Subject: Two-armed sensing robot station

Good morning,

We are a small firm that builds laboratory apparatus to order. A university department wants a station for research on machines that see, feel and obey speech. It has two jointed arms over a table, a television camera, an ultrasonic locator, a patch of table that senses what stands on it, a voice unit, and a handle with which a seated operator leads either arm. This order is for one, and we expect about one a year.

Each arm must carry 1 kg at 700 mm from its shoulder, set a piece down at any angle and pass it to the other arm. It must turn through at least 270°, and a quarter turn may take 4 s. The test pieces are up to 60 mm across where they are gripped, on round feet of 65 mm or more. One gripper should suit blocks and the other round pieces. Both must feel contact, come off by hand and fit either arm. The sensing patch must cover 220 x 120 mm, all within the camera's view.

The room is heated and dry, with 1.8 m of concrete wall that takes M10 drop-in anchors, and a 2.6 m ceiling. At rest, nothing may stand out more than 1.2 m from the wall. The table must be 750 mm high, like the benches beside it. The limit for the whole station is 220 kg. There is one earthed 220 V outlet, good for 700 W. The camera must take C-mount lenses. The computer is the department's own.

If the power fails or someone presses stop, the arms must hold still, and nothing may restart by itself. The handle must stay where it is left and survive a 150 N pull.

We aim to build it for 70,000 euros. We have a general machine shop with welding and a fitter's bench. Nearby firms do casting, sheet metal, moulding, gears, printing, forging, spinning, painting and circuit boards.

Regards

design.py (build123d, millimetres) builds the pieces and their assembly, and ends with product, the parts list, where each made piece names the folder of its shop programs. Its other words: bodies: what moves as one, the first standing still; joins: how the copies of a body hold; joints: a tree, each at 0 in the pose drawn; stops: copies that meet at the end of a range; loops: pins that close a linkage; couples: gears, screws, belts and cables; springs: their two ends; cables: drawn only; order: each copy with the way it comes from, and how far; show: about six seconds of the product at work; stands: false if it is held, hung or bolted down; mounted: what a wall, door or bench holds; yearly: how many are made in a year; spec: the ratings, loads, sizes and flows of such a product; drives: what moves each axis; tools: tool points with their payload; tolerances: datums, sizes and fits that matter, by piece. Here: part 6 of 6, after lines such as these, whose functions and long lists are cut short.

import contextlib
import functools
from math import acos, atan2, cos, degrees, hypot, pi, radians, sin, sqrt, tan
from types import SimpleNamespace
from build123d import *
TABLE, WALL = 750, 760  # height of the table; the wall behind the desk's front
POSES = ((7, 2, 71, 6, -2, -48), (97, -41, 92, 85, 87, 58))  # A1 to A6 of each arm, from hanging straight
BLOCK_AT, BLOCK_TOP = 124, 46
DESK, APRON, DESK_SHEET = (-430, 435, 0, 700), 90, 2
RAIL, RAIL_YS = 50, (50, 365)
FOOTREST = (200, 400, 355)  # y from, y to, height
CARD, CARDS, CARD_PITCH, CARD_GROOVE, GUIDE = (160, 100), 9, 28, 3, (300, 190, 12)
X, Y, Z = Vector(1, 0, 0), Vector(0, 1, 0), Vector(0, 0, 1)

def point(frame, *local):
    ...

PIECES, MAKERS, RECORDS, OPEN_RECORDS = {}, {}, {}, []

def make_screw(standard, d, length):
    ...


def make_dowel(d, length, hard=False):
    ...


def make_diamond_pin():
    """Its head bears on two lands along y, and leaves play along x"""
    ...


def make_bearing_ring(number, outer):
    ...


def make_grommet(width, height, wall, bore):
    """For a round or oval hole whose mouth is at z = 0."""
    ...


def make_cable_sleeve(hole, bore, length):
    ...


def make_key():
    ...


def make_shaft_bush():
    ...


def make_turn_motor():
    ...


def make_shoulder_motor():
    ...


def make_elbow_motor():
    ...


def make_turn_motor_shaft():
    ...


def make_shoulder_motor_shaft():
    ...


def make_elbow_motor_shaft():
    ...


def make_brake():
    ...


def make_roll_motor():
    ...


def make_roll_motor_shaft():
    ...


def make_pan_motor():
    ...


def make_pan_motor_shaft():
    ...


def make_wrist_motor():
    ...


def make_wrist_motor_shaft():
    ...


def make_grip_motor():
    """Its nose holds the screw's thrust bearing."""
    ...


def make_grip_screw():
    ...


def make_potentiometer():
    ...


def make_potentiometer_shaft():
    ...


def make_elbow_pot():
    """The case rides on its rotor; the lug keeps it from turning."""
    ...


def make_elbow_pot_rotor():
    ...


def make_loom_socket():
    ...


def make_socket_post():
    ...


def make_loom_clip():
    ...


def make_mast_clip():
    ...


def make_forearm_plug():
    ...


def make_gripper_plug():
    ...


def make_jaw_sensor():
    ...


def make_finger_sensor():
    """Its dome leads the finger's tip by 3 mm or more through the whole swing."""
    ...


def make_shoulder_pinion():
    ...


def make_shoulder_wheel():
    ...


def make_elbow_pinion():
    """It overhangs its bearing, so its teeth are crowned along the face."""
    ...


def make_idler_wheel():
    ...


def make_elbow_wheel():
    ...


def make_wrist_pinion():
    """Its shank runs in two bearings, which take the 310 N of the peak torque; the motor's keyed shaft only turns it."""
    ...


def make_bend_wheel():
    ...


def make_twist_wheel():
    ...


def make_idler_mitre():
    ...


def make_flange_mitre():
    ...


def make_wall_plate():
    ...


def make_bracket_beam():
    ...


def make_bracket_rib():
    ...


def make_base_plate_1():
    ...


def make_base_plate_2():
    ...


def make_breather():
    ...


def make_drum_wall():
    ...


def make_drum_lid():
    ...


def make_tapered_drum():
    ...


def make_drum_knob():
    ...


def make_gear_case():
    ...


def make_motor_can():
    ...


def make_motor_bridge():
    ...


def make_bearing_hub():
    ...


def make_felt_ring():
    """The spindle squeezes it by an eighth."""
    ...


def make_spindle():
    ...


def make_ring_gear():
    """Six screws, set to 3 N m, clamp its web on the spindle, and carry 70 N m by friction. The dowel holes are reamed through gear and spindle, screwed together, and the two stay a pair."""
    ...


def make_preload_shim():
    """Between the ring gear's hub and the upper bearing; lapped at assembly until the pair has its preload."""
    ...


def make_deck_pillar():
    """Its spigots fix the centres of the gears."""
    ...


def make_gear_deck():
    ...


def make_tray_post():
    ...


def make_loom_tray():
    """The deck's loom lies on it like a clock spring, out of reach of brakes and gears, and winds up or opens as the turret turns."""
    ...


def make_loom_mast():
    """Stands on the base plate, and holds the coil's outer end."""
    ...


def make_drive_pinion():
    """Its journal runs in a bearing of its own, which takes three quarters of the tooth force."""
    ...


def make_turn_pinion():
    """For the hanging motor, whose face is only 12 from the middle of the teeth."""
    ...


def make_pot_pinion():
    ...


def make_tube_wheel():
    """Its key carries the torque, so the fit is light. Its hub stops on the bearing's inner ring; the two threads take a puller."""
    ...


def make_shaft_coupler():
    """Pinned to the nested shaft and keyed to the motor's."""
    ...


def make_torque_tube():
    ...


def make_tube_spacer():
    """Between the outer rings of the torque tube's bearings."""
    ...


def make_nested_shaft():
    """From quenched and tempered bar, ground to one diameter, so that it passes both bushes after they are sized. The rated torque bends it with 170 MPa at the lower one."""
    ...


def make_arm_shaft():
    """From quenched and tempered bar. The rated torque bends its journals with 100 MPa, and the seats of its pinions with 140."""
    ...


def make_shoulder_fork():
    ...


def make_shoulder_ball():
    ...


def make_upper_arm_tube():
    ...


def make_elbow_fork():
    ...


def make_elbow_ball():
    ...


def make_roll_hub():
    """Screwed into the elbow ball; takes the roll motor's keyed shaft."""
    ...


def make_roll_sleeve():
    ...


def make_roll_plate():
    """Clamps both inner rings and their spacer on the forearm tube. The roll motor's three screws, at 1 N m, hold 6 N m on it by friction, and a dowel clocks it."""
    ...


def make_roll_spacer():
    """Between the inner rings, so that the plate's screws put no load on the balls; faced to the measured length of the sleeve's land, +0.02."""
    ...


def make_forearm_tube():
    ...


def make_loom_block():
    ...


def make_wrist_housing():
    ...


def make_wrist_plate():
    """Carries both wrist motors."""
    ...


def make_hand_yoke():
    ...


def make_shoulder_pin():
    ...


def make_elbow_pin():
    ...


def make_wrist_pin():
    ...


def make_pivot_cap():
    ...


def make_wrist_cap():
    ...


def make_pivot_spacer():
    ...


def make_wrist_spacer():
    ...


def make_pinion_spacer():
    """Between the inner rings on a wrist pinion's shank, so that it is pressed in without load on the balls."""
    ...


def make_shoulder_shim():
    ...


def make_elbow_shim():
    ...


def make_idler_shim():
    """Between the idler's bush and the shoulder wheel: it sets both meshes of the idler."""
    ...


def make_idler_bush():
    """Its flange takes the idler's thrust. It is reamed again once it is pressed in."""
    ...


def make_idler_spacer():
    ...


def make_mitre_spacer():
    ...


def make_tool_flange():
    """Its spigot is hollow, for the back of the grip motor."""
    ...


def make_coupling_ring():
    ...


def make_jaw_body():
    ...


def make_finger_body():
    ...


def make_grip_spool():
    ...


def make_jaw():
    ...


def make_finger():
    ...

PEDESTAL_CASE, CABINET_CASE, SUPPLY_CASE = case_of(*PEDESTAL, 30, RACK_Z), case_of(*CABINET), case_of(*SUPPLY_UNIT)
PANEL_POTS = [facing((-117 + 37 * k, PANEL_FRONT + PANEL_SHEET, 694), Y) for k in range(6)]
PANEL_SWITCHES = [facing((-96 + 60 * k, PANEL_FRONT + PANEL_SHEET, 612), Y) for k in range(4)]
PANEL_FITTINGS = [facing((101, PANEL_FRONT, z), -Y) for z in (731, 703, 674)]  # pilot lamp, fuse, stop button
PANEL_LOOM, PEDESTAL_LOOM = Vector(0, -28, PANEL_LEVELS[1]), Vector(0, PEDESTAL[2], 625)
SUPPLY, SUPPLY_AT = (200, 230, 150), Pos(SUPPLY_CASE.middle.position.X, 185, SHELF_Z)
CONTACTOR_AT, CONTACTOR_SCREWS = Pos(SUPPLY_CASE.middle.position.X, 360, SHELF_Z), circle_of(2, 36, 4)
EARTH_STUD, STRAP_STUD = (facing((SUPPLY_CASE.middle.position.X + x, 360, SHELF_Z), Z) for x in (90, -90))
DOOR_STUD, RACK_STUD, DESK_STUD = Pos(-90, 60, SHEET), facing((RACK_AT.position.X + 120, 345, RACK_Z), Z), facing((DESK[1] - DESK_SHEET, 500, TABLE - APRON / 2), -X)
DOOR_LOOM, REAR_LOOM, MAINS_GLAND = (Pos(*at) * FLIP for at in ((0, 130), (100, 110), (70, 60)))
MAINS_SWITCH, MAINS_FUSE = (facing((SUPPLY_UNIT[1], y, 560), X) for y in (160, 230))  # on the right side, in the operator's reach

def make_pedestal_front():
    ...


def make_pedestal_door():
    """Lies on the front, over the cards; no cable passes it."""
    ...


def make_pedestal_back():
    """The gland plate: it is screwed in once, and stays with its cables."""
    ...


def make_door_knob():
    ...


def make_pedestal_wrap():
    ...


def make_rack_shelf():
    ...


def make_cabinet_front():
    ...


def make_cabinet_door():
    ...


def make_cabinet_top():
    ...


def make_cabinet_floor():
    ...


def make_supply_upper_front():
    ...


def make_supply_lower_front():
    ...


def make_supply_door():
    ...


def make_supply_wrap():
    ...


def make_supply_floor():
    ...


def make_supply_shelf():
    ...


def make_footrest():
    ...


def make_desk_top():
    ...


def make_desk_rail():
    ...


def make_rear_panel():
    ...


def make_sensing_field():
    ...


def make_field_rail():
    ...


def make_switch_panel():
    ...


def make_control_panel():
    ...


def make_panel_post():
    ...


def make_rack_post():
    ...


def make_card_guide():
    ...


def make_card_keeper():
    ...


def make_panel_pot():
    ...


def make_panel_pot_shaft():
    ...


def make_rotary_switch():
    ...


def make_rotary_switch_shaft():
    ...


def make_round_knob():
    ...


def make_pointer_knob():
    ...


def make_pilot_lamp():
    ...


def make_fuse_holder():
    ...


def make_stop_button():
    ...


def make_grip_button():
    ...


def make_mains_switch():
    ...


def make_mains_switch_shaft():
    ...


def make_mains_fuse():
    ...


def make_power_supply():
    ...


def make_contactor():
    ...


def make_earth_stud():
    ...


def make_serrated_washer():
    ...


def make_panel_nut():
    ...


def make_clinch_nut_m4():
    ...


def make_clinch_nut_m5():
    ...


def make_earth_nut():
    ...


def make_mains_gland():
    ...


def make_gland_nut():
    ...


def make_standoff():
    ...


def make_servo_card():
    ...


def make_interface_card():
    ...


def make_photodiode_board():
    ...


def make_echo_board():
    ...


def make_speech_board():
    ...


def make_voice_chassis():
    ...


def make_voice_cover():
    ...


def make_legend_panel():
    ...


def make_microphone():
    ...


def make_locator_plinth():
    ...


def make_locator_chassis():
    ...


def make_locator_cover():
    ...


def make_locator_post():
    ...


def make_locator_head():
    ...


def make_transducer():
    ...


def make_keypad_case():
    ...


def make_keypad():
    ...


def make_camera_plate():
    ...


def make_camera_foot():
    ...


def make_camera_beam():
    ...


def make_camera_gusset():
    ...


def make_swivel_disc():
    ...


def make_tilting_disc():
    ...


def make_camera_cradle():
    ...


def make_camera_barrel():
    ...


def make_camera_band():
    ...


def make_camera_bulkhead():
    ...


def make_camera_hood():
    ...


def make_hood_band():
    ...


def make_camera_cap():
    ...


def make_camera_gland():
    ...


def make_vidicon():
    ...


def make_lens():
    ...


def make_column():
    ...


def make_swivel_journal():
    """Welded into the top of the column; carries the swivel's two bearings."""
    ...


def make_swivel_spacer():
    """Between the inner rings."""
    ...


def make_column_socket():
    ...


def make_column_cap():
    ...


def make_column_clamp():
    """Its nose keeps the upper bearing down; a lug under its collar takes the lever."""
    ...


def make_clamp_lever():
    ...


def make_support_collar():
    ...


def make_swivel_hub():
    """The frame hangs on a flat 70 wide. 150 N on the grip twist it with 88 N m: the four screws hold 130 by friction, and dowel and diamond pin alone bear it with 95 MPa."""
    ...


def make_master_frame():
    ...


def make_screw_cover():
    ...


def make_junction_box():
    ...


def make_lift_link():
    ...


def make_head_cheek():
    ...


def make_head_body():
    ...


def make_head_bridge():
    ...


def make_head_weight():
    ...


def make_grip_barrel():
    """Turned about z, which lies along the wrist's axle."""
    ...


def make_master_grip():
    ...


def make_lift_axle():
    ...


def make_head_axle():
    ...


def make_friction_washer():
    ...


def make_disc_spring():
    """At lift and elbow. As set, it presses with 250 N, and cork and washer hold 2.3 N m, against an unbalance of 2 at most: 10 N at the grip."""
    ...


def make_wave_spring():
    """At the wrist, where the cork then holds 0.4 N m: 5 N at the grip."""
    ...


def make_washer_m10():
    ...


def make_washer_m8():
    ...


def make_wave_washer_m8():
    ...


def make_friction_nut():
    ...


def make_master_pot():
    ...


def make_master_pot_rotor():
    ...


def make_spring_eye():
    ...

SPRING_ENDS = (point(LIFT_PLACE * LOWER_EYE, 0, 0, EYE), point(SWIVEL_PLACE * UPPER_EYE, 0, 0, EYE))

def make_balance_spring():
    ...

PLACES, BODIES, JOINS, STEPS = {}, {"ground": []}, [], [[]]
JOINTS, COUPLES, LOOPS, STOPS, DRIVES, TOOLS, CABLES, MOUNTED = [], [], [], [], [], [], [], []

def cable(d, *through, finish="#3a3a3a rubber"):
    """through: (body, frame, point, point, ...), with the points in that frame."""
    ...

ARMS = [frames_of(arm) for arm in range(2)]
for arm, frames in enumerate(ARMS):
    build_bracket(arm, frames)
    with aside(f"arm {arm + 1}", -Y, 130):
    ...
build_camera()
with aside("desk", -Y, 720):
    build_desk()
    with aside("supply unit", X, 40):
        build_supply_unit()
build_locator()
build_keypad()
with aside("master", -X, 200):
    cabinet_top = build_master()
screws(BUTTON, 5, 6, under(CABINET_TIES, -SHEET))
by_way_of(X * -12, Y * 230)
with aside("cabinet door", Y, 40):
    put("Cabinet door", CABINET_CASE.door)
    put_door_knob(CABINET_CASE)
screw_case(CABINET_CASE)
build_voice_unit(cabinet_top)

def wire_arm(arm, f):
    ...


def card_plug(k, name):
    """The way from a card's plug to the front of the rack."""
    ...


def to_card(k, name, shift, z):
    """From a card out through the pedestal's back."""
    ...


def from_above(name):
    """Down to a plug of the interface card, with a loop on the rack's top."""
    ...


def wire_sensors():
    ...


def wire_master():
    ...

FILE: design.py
def wire_desk():
    world, loom = Location(), PANEL_LOOM
    splice = (loom.X, loom.Y, 668)
    cable(9, ("ground", world, splice, (loom.X, loom.Y, 648), (loom.X, -16, 628), tuple(PEDESTAL_LOOM), (0, 50, 620), (20, 200, 560), *from_above("panel")))
    lugs = lambda rear, count: [rear + X * 3 * (k - (count - 1) / 2) for k in range(count)]
    rears = [(point(at, 0, 0, 19), 3) for at in PANEL_POTS] + [(point(at, 0, 0, -behind), count) for at, behind, count in zip(PANEL_FITTINGS, (26, 32, 28), (3, 2, 2))]
    for lug in (lug for rear in rears for lug in lugs(*rear)):
        cable(1.2, ("ground", world, tuple(lug), (lug.X * 0.95, -18, lug.Z - 2), (lug.X * 0.4, -12, 684), splice))
    for lug in (lug for at in PANEL_SWITCHES for lug in lugs(point(at, 0, 0, 19), 3)):
        cable(1.2, ("ground", world, tuple(lug), (lug.X * 0.9, -26, 614), (lug.X * 0.2, -18, 622), (loom.X, -16, 628)))
    gland, x = SUPPLY_CASE.door * MAINS_GLAND, SUPPLY_AT.position.X
    terminals = lambda shift: tuple(point(SUPPLY_AT, shift, SUPPLY[1] / 2, 100))
    cable(8, ("ground", MAINS_SWITCH, (8, 0, -40), (14, 0, -66), (70, -20, -80), (170, -80, -76)), ("ground", gland, (0, 24, -70), (0, 0, -20), (0, 0, 40)), ("ground", world, (x + 130, 520, 300), (470, 640, 250), (480, WALL, 300)))
    cable(3, ("ground", MAINS_SWITCH, (-8, 8, -40), (0, 14, -56)), ("ground", MAINS_FUSE, (-10, 8, -52), (-2, 0, -32)), finish="#6a4a30 rubber")  # live
    cable(3, ("ground", MAINS_FUSE, (2, 0, -32), (12, -6, -50), (90, -90, -60)), ("ground", SUPPLY_AT, (76, SUPPLY[1] / 2 + 18, 110)), ("ground", world, terminals(76)), finish="#6a4a30 rubber")
    cable(3, ("ground", MAINS_SWITCH, (-8, -8, -40), (0, -20, -60), (158, -90, -88)), ("ground", SUPPLY_AT, (60, SUPPLY[1] / 2 + 18, 110)), ("ground", world, terminals(60)), finish="#304a7a rubber")  # neutral
    earth = functools.partial(cable, 3, finish="#7a8a30 rubber")
    on_stud = lambda stud, way=1: ("ground", stud, *((0, 2, 4), (0, 8, 30))[::way])
    earth(("ground", gland, (0, 0, -20), (8, 10, -50)), on_stud(EARTH_STUD, -1))
    earth(on_stud(EARTH_STUD), ("ground", SUPPLY_AT, (88, SUPPLY[1] / 2 + 50, 80), (90, SUPPLY[1] / 2 + 18, 100)), ("ground", world, terminals(90)))
    earth(on_stud(STRAP_STUD), ("ground", SUPPLY_AT, (-104, 150, 70), (-84, 138, 120), (-70, 170, 130), (-80, 196, 100)), on_stud(SUPPLY_CASE.door * DOOR_STUD, -1))  # long enough to lay the door aside
    out_of_supply = lambda shift: ("ground", world, (x - 62, 372, 420), (x + shift, 400, 447), (x + shift, 450, 449))
    into_pedestal = ((x - 96, 466, 462), (130, 462, 466), (56, 440, 468), (56, 390, 468), (80, 372, 420), (120, 362, 280))
    earth(on_stud(STRAP_STUD), out_of_supply(-44), ("ground", world, *into_pedestal), on_stud(RACK_STUD, -1))
    earth(on_stud(STRAP_STUD), out_of_supply(-38), ("ground", world, (x - 30, 490, 400), (x + 10, 520, 380), (x + 50, 520, 480), (x + 64, 505, 670)), on_stud(DESK_STUD, -1))
    cable(6, ("ground", world, terminals(-20), (x - 18, 335, 402)), ("ground", CONTACTOR_AT, (-14, 0, 88), (-14, 0, 70)))
    between_doors = lambda shift, k, name, z: ((x + shift, 400, 447), (x + shift, 450, 449), (x + shift - 60, 505 + shift, z - 10), (130, 500 + shift, z), *to_card(k, name, 46, z)[::-1])
    cable(8, ("ground", CONTACTOR_AT, (14, 0, 70), (14, 2, 110)), ("ground", world, *between_doors(14, CARDS - 1, "power", 472)))
    cable(7, ("ground", world, terminals(-60), (x - 50, 345, 420), *between_doors(-30, 0, "power", 488)))
    cable(3, ("ground", CONTACTOR_AT, (0, 22.5, 40), (0, 40, 55)), ("ground", world, *between_doors(-8, 0, "contactor", 480)))
    for name, d, first in (("power", 6, 1), ("bus", 3, 0)):  # from card to card
        for k in range(first, CARDS - 1):
            cable(d, ("ground", world, *card_plug(k, name), *card_plug(k + 1, name)[::-1]))
    cable(5, ("ground", world, (-237, RAIL_YS[1], TABLE - DESK_SHEET - RAIL), (-237, 345, 600), (-238, 332, 490), (-246, 330, 440), (-234, 330, 412), (-220, 326, 426), (-228, 324, 452), (-240, 324, 446),
              (-234, 323, 410), (-228, 330, FOOTREST[2])))  # the knotted strap that hangs in the knee hole


NECK_LOOPS = (((298, 108, 88), (282, 84, 62), (235, 80, 44), (180, 78, 42), (125, 72, 44)),  # angle, height, radius
              ((342, 98, 94), (352, 79, 88), (5, 67, 87), (21, 63, 82), (32, 73, 68), (28, 81, 51), (6, 76, 42), (355, 58, 45)))  # its slack for the turn lies toward the wall
ELBOW_LOOPS = (((-62, 26, -34), (-24, 48, -30), (24, 42, -42), (52, 20, -80), (46, 20, -140), (8, 36, -178), (-38, 20, -170), (-55, 2, -148), (-56, 0, -BLOCK_AT - 6.5)),
               ((-62, 0, -40), (-92, -4, -62), (-90, -8, -96), (-58, -10, -104), (-40, -8, -76), (-58, 6, -52), (-84, 10, -66), (-72, 8, -94), (-56, 0, -BLOCK_AT + 6.5)))
SENSOR_TRACKS = (((-4, 17.5, 12), (-4, 17.5, -16), (-3, 12, -30), (-3.5, 11, -62), (-3.5, 10, -70)), ((8, 13, 9), (8, 11, -6), (13, 9, -24), (22, 9, -55), (20, 9, -95), (12, 8.5, -99), (11, 3, -101)))
WALL_RUNS = (((200, 736, 520), (400, 736, 670), (517, 736, 720), (604, 736, 735), (656, 736, 763), (674, 736, 816), (652, 736, 895), (606, 736, 968), (564, 736, 1013), (538, 736, 1092), (536, 736, 1200), (490, 730, 1262), (420, 716, 1280)),
             ((0, 736, 510), (-220, 736, 620), (-289, 736, 753), (-303, 736, 836), (-318, 736, 953), (-287, 736, 1088), (-268, 736, 1190), (-296, 722, 1270)))

for arm, frames in enumerate(ARMS):
    wire_arm(arm, frames)
wire_sensors()
wire_master()
wire_desk()




def posed(first, second, seconds, **others):
    """A move to those angles of both arms, counted from hanging straight."""
    axes = ("turn", "shoulder", "elbow", "roll", "bend", "twist")
    move = {f"{axis} {arm + 1}": angle - drawn for arm, angles in enumerate((first, second)) for axis, angle, drawn in zip(axes, angles, POSES[arm])}
    return {"move": move | {name.replace("_", " "): value for name, value in others.items()}, "seconds": seconds}


LIFTED = (7, -12, 96, 6, -2, -48), (97, -30, 100, 85, 87, 58)
READY = (25, -18, 105, -40, -40, 30), (100, -8, 108, 0, -30, 0)
WAITING = 50, -15, 105, -90, -60, 120
(JAWS_OPEN, JAWS_SHUT), (FINGERS_OPEN, FINGERS_SHUT) = (j["range"] for j in JOINTS if j["type"] == "slide")
SHOW = [posed(*LIFTED, 0.5, locator_pan=-55, master_lift=-12, grip_1=0.3 * JAWS_OPEN),
        posed(*READY, 0.8, locator_pan=35, master_elbow=-10, master_wrist=-25, grip_1=0.75 * JAWS_OPEN),
        posed(WAITING, (165, -5, 108, 0, -88, -60), 1, locator_pan=-10, master_swivel=-20, grip_1=JAWS_OPEN),
        posed(WAITING, (165, 5, 90, 0, -89, -60), 0.5, master_lift=5, grip_1=0.75 * JAWS_OPEN, grip_2=0.4 * FINGERS_SHUT),
        {"move": {"grip 1": 0.45 * JAWS_OPEN, "grip 2": 0.85 * FINGERS_SHUT}, "seconds": 0.6},
        posed((44, -12, 108, 0, -10, 90), (165, -5, 108, 0, -60, 0), 0.6, master_lift=-12, grip_1=0.15 * JAWS_OPEN),
        posed((36, -15, 108, 0, -10, 90), (131, -15, 108, 0, -10, 60), 0.7, master_wrist=15, grip_1=0),
        {"move": {"grip 1": JAWS_SHUT, "grip 2": 0.25 * FINGERS_SHUT}, "seconds": 0.8},
        posed(*READY, 0.7, master_swivel=0, master_elbow=0, grip_2=0),
        posed(*LIFTED, 0.7, locator_pan=0, master_wrist=0, grip_1=0.3 * JAWS_SHUT),
        posed(*POSES, 0.5, master_lift=0, grip_1=0)]

if __name__ == "__main__":
    assembly = Compound(children=[
        *[at * make_wall_plate() for at in PLACES["Wall plate"]],  # Wall plate
        *[at * make_bracket_beam() for at in PLACES["Bracket beam"]],  # Bracket beam
        *[at * make_bracket_rib() for at in PLACES["Bracket rib"]],  # Bracket rib
        *[at * make_grommet(20, 20, 5, 16) for at in PLACES["Grommet 20x5"]],  # Grommet 20x5
        *[at * make_cable_sleeve(20, 16, 5) for at in PLACES["Cable sleeve 20x5"]],  # Cable sleeve 20x5
        *[at * make_screw("ISO10642", 10, 25) for at in PLACES["Flat screw M10x25"]],  # Flat screw M10x25
        *[at * make_base_plate_1() for at in PLACES["Base plate 1"]],  # Base plate 1
        *[at * make_cable_sleeve(14, 9, 10) for at in PLACES["Cable sleeve 14x10"]],  # Cable sleeve 14x10
        *[at * make_cable_sleeve(8, 5, 10) for at in PLACES["Cable sleeve 8x10"]],  # Cable sleeve 8x10
        *[at * make_loom_mast() for at in PLACES["Loom mast"]],  # Loom mast
        *[at * make_screw("ISO10642", 3, 20) for at in PLACES["Flat screw M3x20"]],  # Flat screw M3x20
        *[at * make_mast_clip() for at in PLACES["Mast clip"]],  # Mast clip
        *[at * make_screw("ISO7045", 3, 8) for at in PLACES["Pan screw M3x8"]],  # Pan screw M3x8
        *[at * make_bearing_hub() for at in PLACES["Bearing hub"]],  # Bearing hub
        *[at * make_screw("ISO10642", 5, 16) for at in PLACES["Flat screw M5x16"]],  # Flat screw M5x16
        *[at * make_bearing_ring("7010", False) for at in PLACES["Bearing 7010 inner"]],  # Bearing 7010 inner
        *[at * make_bearing_ring("7010", True) for at in PLACES["Bearing 7010 outer"]],  # Bearing 7010 outer
        *[at * make_felt_ring() for at in PLACES["Felt ring"]],  # Felt ring
        *[at * make_spindle() for at in PLACES["Spindle"]],  # Spindle
        *[at * make_turn_motor() for at in PLACES["Turn motor"]],  # Turn motor
        *[at * make_turn_motor_shaft() for at in PLACES["Turn motor shaft"]],  # Turn motor shaft
        *[at * make_brake() for at in PLACES["Brake"]],  # Brake
        *[at * make_screw("ISO10642", 3, 25) for at in PLACES["Flat screw M3x25"]],  # Flat screw M3x25
        *[at * make_screw("ISO10642", 3, 12) for at in PLACES["Flat screw M3x12"]],  # Flat screw M3x12
        *[at * make_gear_case() for at in PLACES["Gear case"]],  # Gear case
        *[at * make_screw("ISO10642", 5, 20) for at in PLACES["Flat screw M5x20"]],  # Flat screw M5x20
        *[at * make_motor_can() for at in PLACES["Motor can"]],  # Motor can
        *[at * make_screw("ISO4026", 4, 8) for at in PLACES["Set screw M4x8"]],  # Set screw M4x8
        *[at * make_turn_pinion() for at in PLACES["Turn pinion"]],  # Turn pinion
        *[at * make_screw("ISO4026", 4, 4) for at in PLACES["Set screw M4x4"]],  # Set screw M4x4
        *[at * make_dowel(4, 12, True) for at in PLACES["Hard dowel 4x12"]],  # Hard dowel 4x12
        *[at * make_preload_shim() for at in PLACES["Preload shim"]],  # Preload shim
        *[at * make_ring_gear() for at in PLACES["Ring gear"]],  # Ring gear
        *[at * make_screw("ISO10642", 4, 12) for at in PLACES["Flat screw M4x12"]],  # Flat screw M4x12
        *[at * make_potentiometer() for at in PLACES["Potentiometer"]],  # Potentiometer
        *[at * make_potentiometer_shaft() for at in PLACES["Potentiometer shaft"]],  # Potentiometer shaft
        *[at * make_pot_pinion() for at in PLACES["Pot pinion"]],  # Pot pinion
        *[at * make_screw("ISO4026", 4, 6) for at in PLACES["Set screw M4x6"]],  # Set screw M4x6
        *[at * make_bearing_ring("6802", False) for at in PLACES["Bearing 6802 inner"]],  # Bearing 6802 inner
        *[at * make_bearing_ring("6802", True) for at in PLACES["Bearing 6802 outer"]],  # Bearing 6802 outer
        *[at * make_torque_tube() for at in PLACES["Torque tube"]],  # Torque tube
        *[at * make_bearing_ring("6804", False) for at in PLACES["Bearing 6804 inner"]],  # Bearing 6804 inner
        *[at * make_bearing_ring("6804", True) for at in PLACES["Bearing 6804 outer"]],  # Bearing 6804 outer
        *[at * make_tube_spacer() for at in PLACES["Tube spacer"]],  # Tube spacer
        *[at * make_key() for at in PLACES["Key"]],  # Key
        *[at * make_dowel(3, 10, False) for at in PLACES["Dowel 3x10"]],  # Dowel 3x10
        *[at * make_shoulder_fork() for at in PLACES["Shoulder fork"]],  # Shoulder fork
        *[at * make_screw("ISO10642", 4, 20) for at in PLACES["Flat screw M4x20"]],  # Flat screw M4x20
        *[at * make_shoulder_pinion() for at in PLACES["Shoulder pinion"]],  # Shoulder pinion
        *[at * make_screw("ISO4026", 4, 5) for at in PLACES["Set screw M4x5"]],  # Set screw M4x5
        *[at * make_tube_wheel() for at in PLACES["Tube wheel"]],  # Tube wheel
        *[at * make_shaft_bush() for at in PLACES["Shaft bush"]],  # Shaft bush
        *[at * make_nested_shaft() for at in PLACES["Nested shaft"]],  # Nested shaft
        *[at * make_elbow_pinion() for at in PLACES["Elbow pinion"]],  # Elbow pinion
        *[at * make_dowel(3, 14, True) for at in PLACES["Hard dowel 3x14"]],  # Hard dowel 3x14
        *[at * make_shaft_coupler() for at in PLACES["Shaft coupler"]],  # Shaft coupler
        *[at * make_dowel(3, 16, True) for at in PLACES["Hard dowel 3x16"]],  # Hard dowel 3x16
        *[at * make_deck_pillar() for at in PLACES["Deck pillar"]],  # Deck pillar
        *[at * make_gear_deck() for at in PLACES["Gear deck"]],  # Gear deck
        *[at * make_tray_post() for at in PLACES["Tray post"]],  # Tray post
        *[at * make_shoulder_motor() for at in PLACES["Shoulder motor"]],  # Shoulder motor
        *[at * make_shoulder_motor_shaft() for at in PLACES["Shoulder motor shaft"]],  # Shoulder motor shaft
        *[at * make_elbow_motor() for at in PLACES["Elbow motor"]],  # Elbow motor
        *[at * make_elbow_motor_shaft() for at in PLACES["Elbow motor shaft"]],  # Elbow motor shaft
        *[at * make_drive_pinion() for at in PLACES["Drive pinion"]],  # Drive pinion
        *[at * make_screw("ISO4762", 5, 45) for at in PLACES["Cap screw M5x45"]],  # Cap screw M5x45
        *[at * make_socket_post() for at in PLACES["Socket post"]],  # Socket post
        *[at * make_loom_socket() for at in PLACES["Loom socket"]],  # Loom socket
        *[at * make_shoulder_ball() for at in PLACES["Shoulder ball"]],  # Shoulder ball
        *[at * make_bearing_ring("6001", False) for at in PLACES["Bearing 6001 inner"]],  # Bearing 6001 inner

        *[at * make_bearing_ring("6001", True) for at in PLACES["Bearing 6001 outer"]],  # Bearing 6001 outer
        *[at * make_arm_shaft() for at in PLACES["Arm shaft"]],  # Arm shaft
        *[at * make_upper_arm_tube() for at in PLACES["Upper arm tube"]],  # Upper arm tube
        *[at * make_cable_sleeve(14, 9, 5) for at in PLACES["Cable sleeve 14x5"]],  # Cable sleeve 14x5
        *[at * make_screw("ISO10642", 4, 8) for at in PLACES["Flat screw M4x8"]],  # Flat screw M4x8
        *[at * make_elbow_fork() for at in PLACES["Elbow fork"]],  # Elbow fork
        *[at * make_screw("ISO10642", 4, 10) for at in PLACES["Flat screw M4x10"]],  # Flat screw M4x10
        *[at * make_idler_wheel() for at in PLACES["Idler wheel"]],  # Idler wheel
        *[at * make_idler_bush() for at in PLACES["Idler bush"]],  # Idler bush
        *[at * make_idler_shim() for at in PLACES["Idler shim"]],  # Idler shim
        *[at * make_shoulder_wheel() for at in PLACES["Shoulder wheel"]],  # Shoulder wheel
        *[at * make_shoulder_shim() for at in PLACES["Shoulder shim"]],  # Shoulder shim
        *[at * make_idler_spacer() for at in PLACES["Idler spacer"]],  # Idler spacer
        *[at * make_shoulder_pin() for at in PLACES["Shoulder pin"]],  # Shoulder pin
        *[at * make_pivot_spacer() for at in PLACES["Pivot spacer"]],  # Pivot spacer
        *[at * make_pivot_cap() for at in PLACES["Pivot cap"]],  # Pivot cap
        *[at * make_loom_clip() for at in PLACES["Loom clip"]],  # Loom clip
        *[at * make_elbow_ball() for at in PLACES["Elbow ball"]],  # Elbow ball
        *[at * make_elbow_shim() for at in PLACES["Elbow shim"]],  # Elbow shim
        *[at * make_elbow_wheel() for at in PLACES["Elbow wheel"]],  # Elbow wheel
        *[at * make_screw("ISO10642", 4, 16) for at in PLACES["Flat screw M4x16"]],  # Flat screw M4x16
        *[at * make_roll_hub() for at in PLACES["Roll hub"]],  # Roll hub
        *[at * make_forearm_tube() for at in PLACES["Forearm tube"]],  # Forearm tube
        *[at * make_bearing_ring("6807", False) for at in PLACES["Bearing 6807 inner"]],  # Bearing 6807 inner
        *[at * make_bearing_ring("6807", True) for at in PLACES["Bearing 6807 outer"]],  # Bearing 6807 outer
        *[at * make_roll_spacer() for at in PLACES["Roll spacer"]],  # Roll spacer
        *[at * make_roll_sleeve() for at in PLACES["Roll sleeve"]],  # Roll sleeve
        *[at * make_roll_motor() for at in PLACES["Roll motor"]],  # Roll motor
        *[at * make_roll_motor_shaft() for at in PLACES["Roll motor shaft"]],  # Roll motor shaft
        *[at * make_roll_plate() for at in PLACES["Roll plate"]],  # Roll plate
        *[at * make_dowel(3, 8, True) for at in PLACES["Hard dowel 3x8"]],  # Hard dowel 3x8
        *[at * make_screw("ISO10642", 3, 10) for at in PLACES["Flat screw M3x10"]],  # Flat screw M3x10
        *[at * make_loom_block() for at in PLACES["Loom block"]],  # Loom block
        *[at * make_screw("ISO10642", 3, 30) for at in PLACES["Flat screw M3x30"]],  # Flat screw M3x30
        *[at * make_forearm_plug() for at in PLACES["Forearm plug"]],  # Forearm plug
        *[at * make_wrist_housing() for at in PLACES["Wrist housing"]],  # Wrist housing
        *[at * make_bearing_ring("6800", False) for at in PLACES["Bearing 6800 inner"]],  # Bearing 6800 inner
        *[at * make_bearing_ring("6800", True) for at in PLACES["Bearing 6800 outer"]],  # Bearing 6800 outer
        *[at * make_pinion_spacer() for at in PLACES["Pinion spacer"]],  # Pinion spacer
        *[at * make_wrist_pinion() for at in PLACES["Wrist pinion"]],  # Wrist pinion
        *[at * make_wrist_plate() for at in PLACES["Wrist plate"]],  # Wrist plate
        *[at * make_wrist_motor() for at in PLACES["Wrist motor"]],  # Wrist motor
        *[at * make_wrist_motor_shaft() for at in PLACES["Wrist motor shaft"]],  # Wrist motor shaft
        *[at * make_screw("ISO10642", 2, 8) for at in PLACES["Flat screw M2x8"]],  # Flat screw M2x8
        *[at * make_gripper_plug() for at in PLACES["Gripper plug"]],  # Gripper plug
        *[at * make_screw("ISO10642", 3, 6) for at in PLACES["Flat screw M3x6"]],  # Flat screw M3x6
        *[at * make_elbow_pin() for at in PLACES["Elbow pin"]],  # Elbow pin
        *[at * make_elbow_pot() for at in PLACES["Elbow pot"]],  # Elbow pot
        *[at * make_elbow_pot_rotor() for at in PLACES["Elbow pot rotor"]],  # Elbow pot rotor
        *[at * make_screw("ISO7045", 2.5, 8) for at in PLACES["Pan screw M2.5x8"]],  # Pan screw M2.5x8
        *[at * make_hand_yoke() for at in PLACES["Hand yoke"]],  # Hand yoke
        *[at * make_bearing_ring("688", False) for at in PLACES["Bearing 688 inner"]],  # Bearing 688 inner
        *[at * make_bearing_ring("688", True) for at in PLACES["Bearing 688 outer"]],  # Bearing 688 outer
        *[at * make_tool_flange() for at in PLACES["Tool flange"]],  # Tool flange
        *[at * make_coupling_ring() for at in PLACES["Coupling ring"]],  # Coupling ring
        *[at * make_dowel(2, 6, False) for at in PLACES["Dowel 2x6"]],  # Dowel 2x6
        *[at * make_flange_mitre() for at in PLACES["Flange mitre"]],  # Flange mitre
        *[at * make_dowel(2, 12, False) for at in PLACES["Dowel 2x12"]],  # Dowel 2x12
        *[at * make_idler_mitre() for at in PLACES["Idler mitre"]],  # Idler mitre
        *[at * make_twist_wheel() for at in PLACES["Twist wheel"]],  # Twist wheel
        *[at * make_mitre_spacer() for at in PLACES["Mitre spacer"]],  # Mitre spacer
        *[at * make_bend_wheel() for at in PLACES["Bend wheel"]],  # Bend wheel
        *[at * make_screw("ISO10642", 3, 8) for at in PLACES["Flat screw M3x8"]],  # Flat screw M3x8
        *[at * make_wrist_pin() for at in PLACES["Wrist pin"]],  # Wrist pin
        *[at * make_wrist_spacer() for at in PLACES["Wrist spacer"]],  # Wrist spacer
        *[at * make_wrist_cap() for at in PLACES["Wrist cap"]],  # Wrist cap
        *[at * make_jaw_body() for at in PLACES["Jaw body"]],  # Jaw body
        *[at * make_cable_sleeve(6, 4, 10) for at in PLACES["Cable sleeve 6x10"]],  # Cable sleeve 6x10
        *[at * make_dowel(2.5, 28, True) for at in PLACES["Hard dowel 2.5x28"]],  # Hard dowel 2.5x28
        *[at * make_grip_motor() for at in PLACES["Grip motor"]],  # Grip motor
        *[at * make_grip_screw() for at in PLACES["Grip screw"]],  # Grip screw
        *[at * make_screw("ISO10642", 2.5, 8) for at in PLACES["Flat screw M2.5x8"]],  # Flat screw M2.5x8
        *[at * make_grip_spool() for at in PLACES["Grip spool"]],  # Grip spool
        *[at * make_jaw() for at in PLACES["Jaw"]],  # Jaw
        *[at * make_dowel(6, 32, False) for at in PLACES["Dowel 6x32"]],  # Dowel 6x32
        *[at * make_jaw_sensor() for at in PLACES["Jaw sensor"]],  # Jaw sensor
        *[at * make_loom_tray() for at in PLACES["Loom tray"]],  # Loom tray
        *[at * make_drum_wall() for at in PLACES["Drum wall"]],  # Drum wall
        *[at * make_drum_lid() for at in PLACES["Drum lid"]],  # Drum lid
        *[at * make_screw("ISO7380", 3, 8) for at in PLACES["Button screw M3x8"]],  # Button screw M3x8
        *[at * make_base_plate_2() for at in PLACES["Base plate 2"]],  # Base plate 2
        *[at * make_breather() for at in PLACES["Breather"]],  # Breather
        *[at * make_motor_bridge() for at in PLACES["Motor bridge"]],  # Motor bridge
        *[at * make_screw("ISO4762", 5, 50) for at in PLACES["Cap screw M5x50"]],  # Cap screw M5x50
        *[at * make_finger_body() for at in PLACES["Finger body"]],  # Finger body
        *[at * make_finger() for at in PLACES["Finger"]],  # Finger
        *[at * make_dowel(4, 18, False) for at in PLACES["Dowel 4x18"]],  # Dowel 4x18
        *[at * make_finger_sensor() for at in PLACES["Finger sensor"]],  # Finger sensor
        *[at * make_tapered_drum() for at in PLACES["Tapered drum"]],  # Tapered drum
        *[at * make_drum_knob() for at in PLACES["Drum knob"]],  # Drum knob
        *[at * make_screw("ISO7380", 5, 10) for at in PLACES["Button screw M5x10"]],  # Button screw M5x10
        *[at * make_camera_plate() for at in PLACES["Camera plate"]],  # Camera plate
        *[at * make_screw("ISO7380", 10, 25) for at in PLACES["Button screw M10x25"]],  # Button screw M10x25
        *[at * make_camera_foot() for at in PLACES["Camera foot"]],  # Camera foot
        *[at * make_camera_beam() for at in PLACES["Camera beam"]],  # Camera beam
        *[at * make_camera_gusset() for at in PLACES["Camera gusset"]],  # Camera gusset
        *[at * make_swivel_disc() for at in PLACES["Swivel disc"]],  # Swivel disc
        *[at * make_dowel(10, 18, False) for at in PLACES["Dowel 10x18"]],  # Dowel 10x18
        *[at * make_screw("ISO7380", 8, 20) for at in PLACES["Button screw M8x20"]],  # Button screw M8x20
        *[at * make_camera_barrel() for at in PLACES["Camera barrel"]],  # Camera barrel
        *[at * make_vidicon() for at in PLACES["Vidicon"]],  # Vidicon
        *[at * make_camera_bulkhead() for at in PLACES["Camera bulkhead"]],  # Camera bulkhead
        *[at * make_lens() for at in PLACES["Lens"]],  # Lens
        *[at * make_camera_band() for at in PLACES["Camera band"]],  # Camera band
        *[at * make_camera_cradle() for at in PLACES["Camera cradle"]],  # Camera cradle
        *[at * make_screw("ISO4762", 5, 35) for at in PLACES["Cap screw M5x35"]],  # Cap screw M5x35
        *[at * make_tilting_disc() for at in PLACES["Tilting disc"]],  # Tilting disc
        *[at * make_screw("ISO10642", 6, 25) for at in PLACES["Flat screw M6x25"]],  # Flat screw M6x25
        *[at * make_camera_hood() for at in PLACES["Camera hood"]],  # Camera hood
        *[at * make_hood_band() for at in PLACES["Hood band"]],  # Hood band
        *[at * make_camera_cap() for at in PLACES["Camera cap"]],  # Camera cap
        *[at * make_screw("ISO7380", 4, 8) for at in PLACES["Button screw M4x8"]],  # Button screw M4x8
        *[at * make_camera_gland() for at in PLACES["Camera gland"]],  # Camera gland
        *[at * make_wave_washer_m8() for at in PLACES["Wave washer M8"]],  # Wave washer M8
        *[at * make_washer_m8() for at in PLACES["Washer M8"]],  # Washer M8
        *[at * make_screw("ISO4762", 8, 25) for at in PLACES["Cap screw M8x25"]],  # Cap screw M8x25
        *[at * make_pedestal_wrap() for at in PLACES["Pedestal wrap"]],  # Pedestal wrap
        *[at * make_pedestal_front() for at in PLACES["Pedestal front"]],  # Pedestal front
        *[at * make_rack_shelf() for at in PLACES["Rack shelf"]],  # Rack shelf
        *[at * make_clinch_nut_m4() for at in PLACES["Clinch nut M4"]],  # Clinch nut M4
        *[at * make_footrest() for at in PLACES["Footrest"]],  # Footrest
        *[at * make_clinch_nut_m5() for at in PLACES["Clinch nut M5"]],  # Clinch nut M5
        *[at * make_grommet(24, 24, 1.5, 18) for at in PLACES["Grommet 24x1.5"]],  # Grommet 24x1.5
        *[at * make_grommet(40, 40, 1.5, 34) for at in PLACES["Grommet 40x1.5"]],  # Grommet 40x1.5
        *[at * make_desk_top() for at in PLACES["Desk top"]],  # Desk top
        *[at * make_earth_stud() for at in PLACES["Earth stud"]],  # Earth stud
        *[at * make_serrated_washer() for at in PLACES["Serrated washer"]],  # Serrated washer
        *[at * make_earth_nut() for at in PLACES["Earth nut"]],  # Earth nut
        *[at * make_desk_rail() for at in PLACES["Desk rail"]],  # Desk rail
        *[at * make_rear_panel() for at in PLACES["Rear panel"]],  # Rear panel
        *[at * make_screw("TAPPING", 3.5, 9.5) for at in PLACES["Tapping screw 3.5x9.5"]],  # Tapping screw 3.5x9.5
        *[at * make_grommet(160, 60, 1.5, 56) for at in PLACES["Grommet 160x60x1.5"]],  # Grommet 160x60x1.5
        *[at * make_card_guide() for at in PLACES["Card guide"]],  # Card guide
        *[at * make_rack_post() for at in PLACES["Rack post"]],  # Rack post
        *[at * make_screw("TAPPING", 3.5, 19) for at in PLACES["Tapping screw 3.5x19"]],  # Tapping screw 3.5x19
        *[at * make_interface_card() for at in PLACES["Interface card"]],  # Interface card
        *[at * make_servo_card() for at in PLACES["Servo card"]],  # Servo card
        *[at * make_card_keeper() for at in PLACES["Card keeper"]],  # Card keeper
        *[at * make_screw("ISO7045", 4, 12) for at in PLACES["Pan screw M4x12"]],  # Pan screw M4x12
        *[at * make_sensing_field() for at in PLACES["Sensing field"]],  # Sensing field
        *[at * make_standoff() for at in PLACES["Standoff"]],  # Standoff
        *[at * make_photodiode_board() for at in PLACES["Photodiode board"]],  # Photodiode board
        *[at * make_field_rail() for at in PLACES["Field rail"]],  # Field rail
        *[at * make_panel_post() for at in PLACES["Panel post"]],  # Panel post
        *[at * make_screw("ISO7045", 4, 10) for at in PLACES["Pan screw M4x10"]],  # Pan screw M4x10
        *[at * make_switch_panel() for at in PLACES["Switch panel"]],  # Switch panel
        *[at * make_control_panel() for at in PLACES["Control panel"]],  # Control panel
        *[at * make_grommet(20, 20, 4, 14) for at in PLACES["Grommet 20x4"]],  # Grommet 20x4
        *[at * make_rotary_switch() for at in PLACES["Rotary switch"]],  # Rotary switch
        *[at * make_rotary_switch_shaft() for at in PLACES["Rotary switch shaft"]],  # Rotary switch shaft
        *[at * make_panel_nut() for at in PLACES["Panel nut"]],  # Panel nut
        *[at * make_pointer_knob() for at in PLACES["Pointer knob"]],  # Pointer knob
        *[at * make_panel_pot() for at in PLACES["Panel pot"]],  # Panel pot
        *[at * make_panel_pot_shaft() for at in PLACES["Panel pot shaft"]],  # Panel pot shaft
        *[at * make_round_knob() for at in PLACES["Round knob"]],  # Round knob
        *[at * make_pilot_lamp() for at in PLACES["Pilot lamp"]],  # Pilot lamp
        *[at * make_fuse_holder() for at in PLACES["Fuse holder"]],  # Fuse holder
        *[at * make_stop_button() for at in PLACES["Stop button"]],  # Stop button
        *[at * make_screw("ISO7380", 4, 10) for at in PLACES["Button screw M4x10"]],  # Button screw M4x10
        *[at * make_pedestal_back() for at in PLACES["Pedestal back"]],  # Pedestal back
        *[at * make_grommet(120, 40, 1.5, 36) for at in PLACES["Grommet 120x40x1.5"]],  # Grommet 120x40x1.5
        *[at * make_pedestal_door() for at in PLACES["Pedestal door"]],  # Pedestal door
        *[at * make_supply_floor() for at in PLACES["Supply floor"]],  # Supply floor
        *[at * make_supply_lower_front() for at in PLACES["Supply lower front"]],  # Supply lower front
        *[at * make_supply_upper_front() for at in PLACES["Supply upper front"]],  # Supply upper front
        *[at * make_supply_wrap() for at in PLACES["Supply wrap"]],  # Supply wrap
        *[at * make_supply_shelf() for at in PLACES["Supply shelf"]],  # Supply shelf
        *[at * make_mains_switch() for at in PLACES["Mains switch"]],  # Mains switch
        *[at * make_mains_switch_shaft() for at in PLACES["Mains switch shaft"]],  # Mains switch shaft
        *[at * make_mains_fuse() for at in PLACES["Mains fuse"]],  # Mains fuse
        *[at * make_power_supply() for at in PLACES["Power supply"]],  # Power supply
        *[at * make_contactor() for at in PLACES["Contactor"]],  # Contactor
        *[at * make_supply_door() for at in PLACES["Supply door"]],  # Supply door
        *[at * make_mains_gland() for at in PLACES["Mains gland"]],  # Mains gland
        *[at * make_gland_nut() for at in PLACES["Gland nut"]],  # Gland nut
        *[at * make_door_knob() for at in PLACES["Door knob"]],  # Door knob
        *[at * make_locator_plinth() for at in PLACES["Locator plinth"]],  # Locator plinth
        *[at * make_locator_chassis() for at in PLACES["Locator chassis"]],  # Locator chassis
        *[at * make_echo_board() for at in PLACES["Echo board"]],  # Echo board
        *[at * make_locator_cover() for at in PLACES["Locator cover"]],  # Locator cover
        *[at * make_locator_post() for at in PLACES["Locator post"]],  # Locator post
        *[at * make_pan_motor() for at in PLACES["Pan motor"]],  # Pan motor
        *[at * make_pan_motor_shaft() for at in PLACES["Pan motor shaft"]],  # Pan motor shaft
        *[at * make_locator_head() for at in PLACES["Locator head"]],  # Locator head
        *[at * make_transducer() for at in PLACES["Transducer"]],  # Transducer
        *[at * make_keypad_case() for at in PLACES["Keypad case"]],  # Keypad case
        *[at * make_keypad() for at in PLACES["Keypad"]],  # Keypad
        *[at * make_cabinet_floor() for at in PLACES["Cabinet floor"]],  # Cabinet floor
        *[at * make_column_socket() for at in PLACES["Column socket"]],  # Column socket
        *[at * make_cabinet_front() for at in PLACES["Cabinet front"]],  # Cabinet front
        *[at * make_cabinet_top() for at in PLACES["Cabinet top"]],  # Cabinet top
        *[at * make_column() for at in PLACES["Column"]],  # Column
        *[at * make_swivel_journal() for at in PLACES["Swivel journal"]],  # Swivel journal
        *[at * make_screw("ISO4026", 8, 12) for at in PLACES["Set screw M8x12"]],  # Set screw M8x12
        *[at * make_support_collar() for at in PLACES["Support collar"]],  # Support collar
        *[at * make_screw("ISO4026", 6, 8) for at in PLACES["Set screw M6x8"]],  # Set screw M6x8
        *[at * make_swivel_hub() for at in PLACES["Swivel hub"]],  # Swivel hub
        *[at * make_bearing_ring("6811", False) for at in PLACES["Bearing 6811 inner"]],  # Bearing 6811 inner
        *[at * make_bearing_ring("6811", True) for at in PLACES["Bearing 6811 outer"]],  # Bearing 6811 outer
        *[at * make_swivel_spacer() for at in PLACES["Swivel spacer"]],  # Swivel spacer
        *[at * make_column_clamp() for at in PLACES["Column clamp"]],  # Column clamp
        *[at * make_dowel(8, 16, False) for at in PLACES["Dowel 8x16"]],  # Dowel 8x16
        *[at * make_clamp_lever() for at in PLACES["Clamp lever"]],  # Clamp lever
        *[at * make_column_cap() for at in PLACES["Column cap"]],  # Column cap
        *[at * make_screw("ISO4762", 6, 25) for at in PLACES["Cap screw M6x25"]],  # Cap screw M6x25
        *[at * make_dowel(6, 24, True) for at in PLACES["Hard dowel 6x24"]],  # Hard dowel 6x24
        *[at * make_diamond_pin() for at in PLACES["Diamond pin"]],  # Diamond pin
        *[at * make_master_frame() for at in PLACES["Master frame"]],  # Master frame
        *[at * make_screw("ISO4762", 6, 40) for at in PLACES["Cap screw M6x40"]],  # Cap screw M6x40
        *[at * make_screw_cover() for at in PLACES["Screw cover"]],  # Screw cover
        *[at * make_spring_eye() for at in PLACES["Spring eye"]],  # Spring eye
        *[at * make_lift_link() for at in PLACES["Lift link"]],  # Lift link
        *[at * make_friction_washer() for at in PLACES["Friction washer"]],  # Friction washer
        *[at * make_lift_axle() for at in PLACES["Lift axle"]],  # Lift axle
        *[at * make_screw("ISO4026", 5, 8) for at in PLACES["Set screw M5x8"]],  # Set screw M5x8
        *[at * make_washer_m10() for at in PLACES["Washer M10"]],  # Washer M10
        *[at * make_disc_spring() for at in PLACES["Disc spring"]],  # Disc spring
        *[at * make_friction_nut() for at in PLACES["Friction nut"]],  # Friction nut
        *[at * make_dowel(8, 36, False) for at in PLACES["Dowel 8x36"]],  # Dowel 8x36
        *[at * make_master_pot() for at in PLACES["Master pot"]],  # Master pot
        *[at * make_master_pot_rotor() for at in PLACES["Master pot rotor"]],  # Master pot rotor
        *[at * make_screw("ISO4026", 3, 3) for at in PLACES["Set screw M3x3"]],  # Set screw M3x3
        *[at * make_junction_box() for at in PLACES["Junction box"]],  # Junction box
        *[at * make_cable_sleeve(12, 6, 10) for at in PLACES["Cable sleeve 12x10"]],  # Cable sleeve 12x10
        *[at * make_screw("ISO4762", 5, 16) for at in PLACES["Cap screw M5x16"]],  # Cap screw M5x16
        *[at * make_balance_spring() for at in PLACES["Balance spring"]],  # Balance spring
        *[at * make_head_body() for at in PLACES["Head body"]],  # Head body
        *[at * make_head_cheek() for at in PLACES["Head cheek"]],  # Head cheek
        *[at * make_head_bridge() for at in PLACES["Head bridge"]],  # Head bridge
        *[at * make_screw("ISO7380", 5, 20) for at in PLACES["Button screw M5x20"]],  # Button screw M5x20
        *[at * make_head_weight() for at in PLACES["Head weight"]],  # Head weight
        *[at * make_head_axle() for at in PLACES["Head axle"]],  # Head axle
        *[at * make_grip_barrel() for at in PLACES["Grip barrel"]],  # Grip barrel
        *[at * make_wave_spring() for at in PLACES["Wave spring"]],  # Wave spring
        *[at * make_master_grip() for at in PLACES["Master grip"]],  # Master grip
        *[at * make_grip_button() for at in PLACES["Grip button"]],  # Grip button
        *[at * make_screw("ISO7380", 5, 6) for at in PLACES["Button screw M5x6"]],  # Button screw M5x6
        *[at * make_cabinet_door() for at in PLACES["Cabinet door"]],  # Cabinet door
        *[at * make_voice_chassis() for at in PLACES["Voice chassis"]],  # Voice chassis
        *[at * make_speech_board() for at in PLACES["Speech board"]],  # Speech board
        *[at * make_legend_panel() for at in PLACES["Legend panel"]],  # Legend panel
        *[at * make_screw("TAPPING", 2.2, 6.5) for at in PLACES["Tapping screw 2.2x6.5"]],  # Tapping screw 2.2x6.5
        *[at * make_grommet(6, 6, 3.0, 3.5) for at in PLACES["Grommet 6x3.0"]],  # Grommet 6x3.0
        *[at * make_grommet(10, 10, 1.5, 6) for at in PLACES["Grommet 10x1.5"]],  # Grommet 10x1.5
        *[at * make_voice_cover() for at in PLACES["Voice cover"]],  # Voice cover
        *[at * make_microphone() for at in PLACES["Microphone"]],  # Microphone
    ])

product = {
    "name": "Two-armed sensing robot station",
    "yearly": 1,
    "pieces": PIECES,
    "bodies": BODIES,
    "joins": JOINS,
    "joints": JOINTS,
    "couples": COUPLES,
    "loops": LOOPS,
    "stops": STOPS,
    "drives": DRIVES,
    "tools": TOOLS,
    "springs": [{"copy": "Balance spring-1", "from": ["master link", list(SPRING_ENDS[0])], "to": ["master frame", list(SPRING_ENDS[1])]}],
    # Rails: 220 V mains feeds the supply through the two-pole mains switch and the 6.3 A fuse: 27 V 22 A and 15 V 2 A. Each card makes its own 5 V.
    # Earth: the cord's core ends on a stud in the supply's shelf, and a 1.5 mm2 lead goes on to the supply's earth terminal. Straps from a second stud bond the supply's door, the pedestal and the desk's top.
    # Every motor and brake takes its 27 V from a servo card, and so through the contactor. Its coil is fed from the interface card through the panel's fuse, the stop button and its own auxiliary contact,
    # and returns through the watchdog's transistor. Once it has dropped out, only a push on the pilot lamp, which bridges that contact, pulls it in again. The processor reads stop button and contact.
    # Servo cards 1 to 8 each have two 3 A bridges with current sensing, and a brake driver: 1 turn and shoulder, 2 elbow and roll, 3 bend and twist, 4 the grip of arm 1 and the locator's head; 5 to 8 the same for arm 2.
    # Each reads its two position sensors to 16 bits, and its tachometers; cards 4 and 8 also each sensor in the jaws or fingers on an analogue input of its own. The set points come from the bus.
    # Each arm's loom runs to the drum's socket, and from there to the turn motor, its brake and potentiometer; through the coil on the tray to the deck's socket for shoulder and elbow;
    # and down the arm to the elbow's potentiometer and the forearm's plug, for the roll, bend, twist and grip motors and the sensors in the jaws: 25 cores of 0.08 mm2 at the plug. Without current all twelve brakes close.
    # The interface card takes 27 V ahead of the contactor, leads the bus, and reads the panel, keypad and master. The panel's knobs guide the two axes that the master lacks.
    # It also feeds the camera with 15 V; bus and video go on to the plug of the computer, which stands elsewhere.
    # The echo board, on 27 V and the bus, drives both transducers and the lamps. 15 V feeds the speech board, which takes the microphone.
    "cables": CABLES,
    "tolerances": {"together": [["Ring gear", "Spindle"]]},
    "order": STEPS[0],
    "show": SHOW,
    "stands": False,
    "mounted": MOUNTED,
    "spec": {"grams": 180000, "volts": 220, "watts": 700, "loads": [{"on": "Jaw body-1", "newtons": 10}, {"on": "Finger body-1", "newtons": 10}]},
}
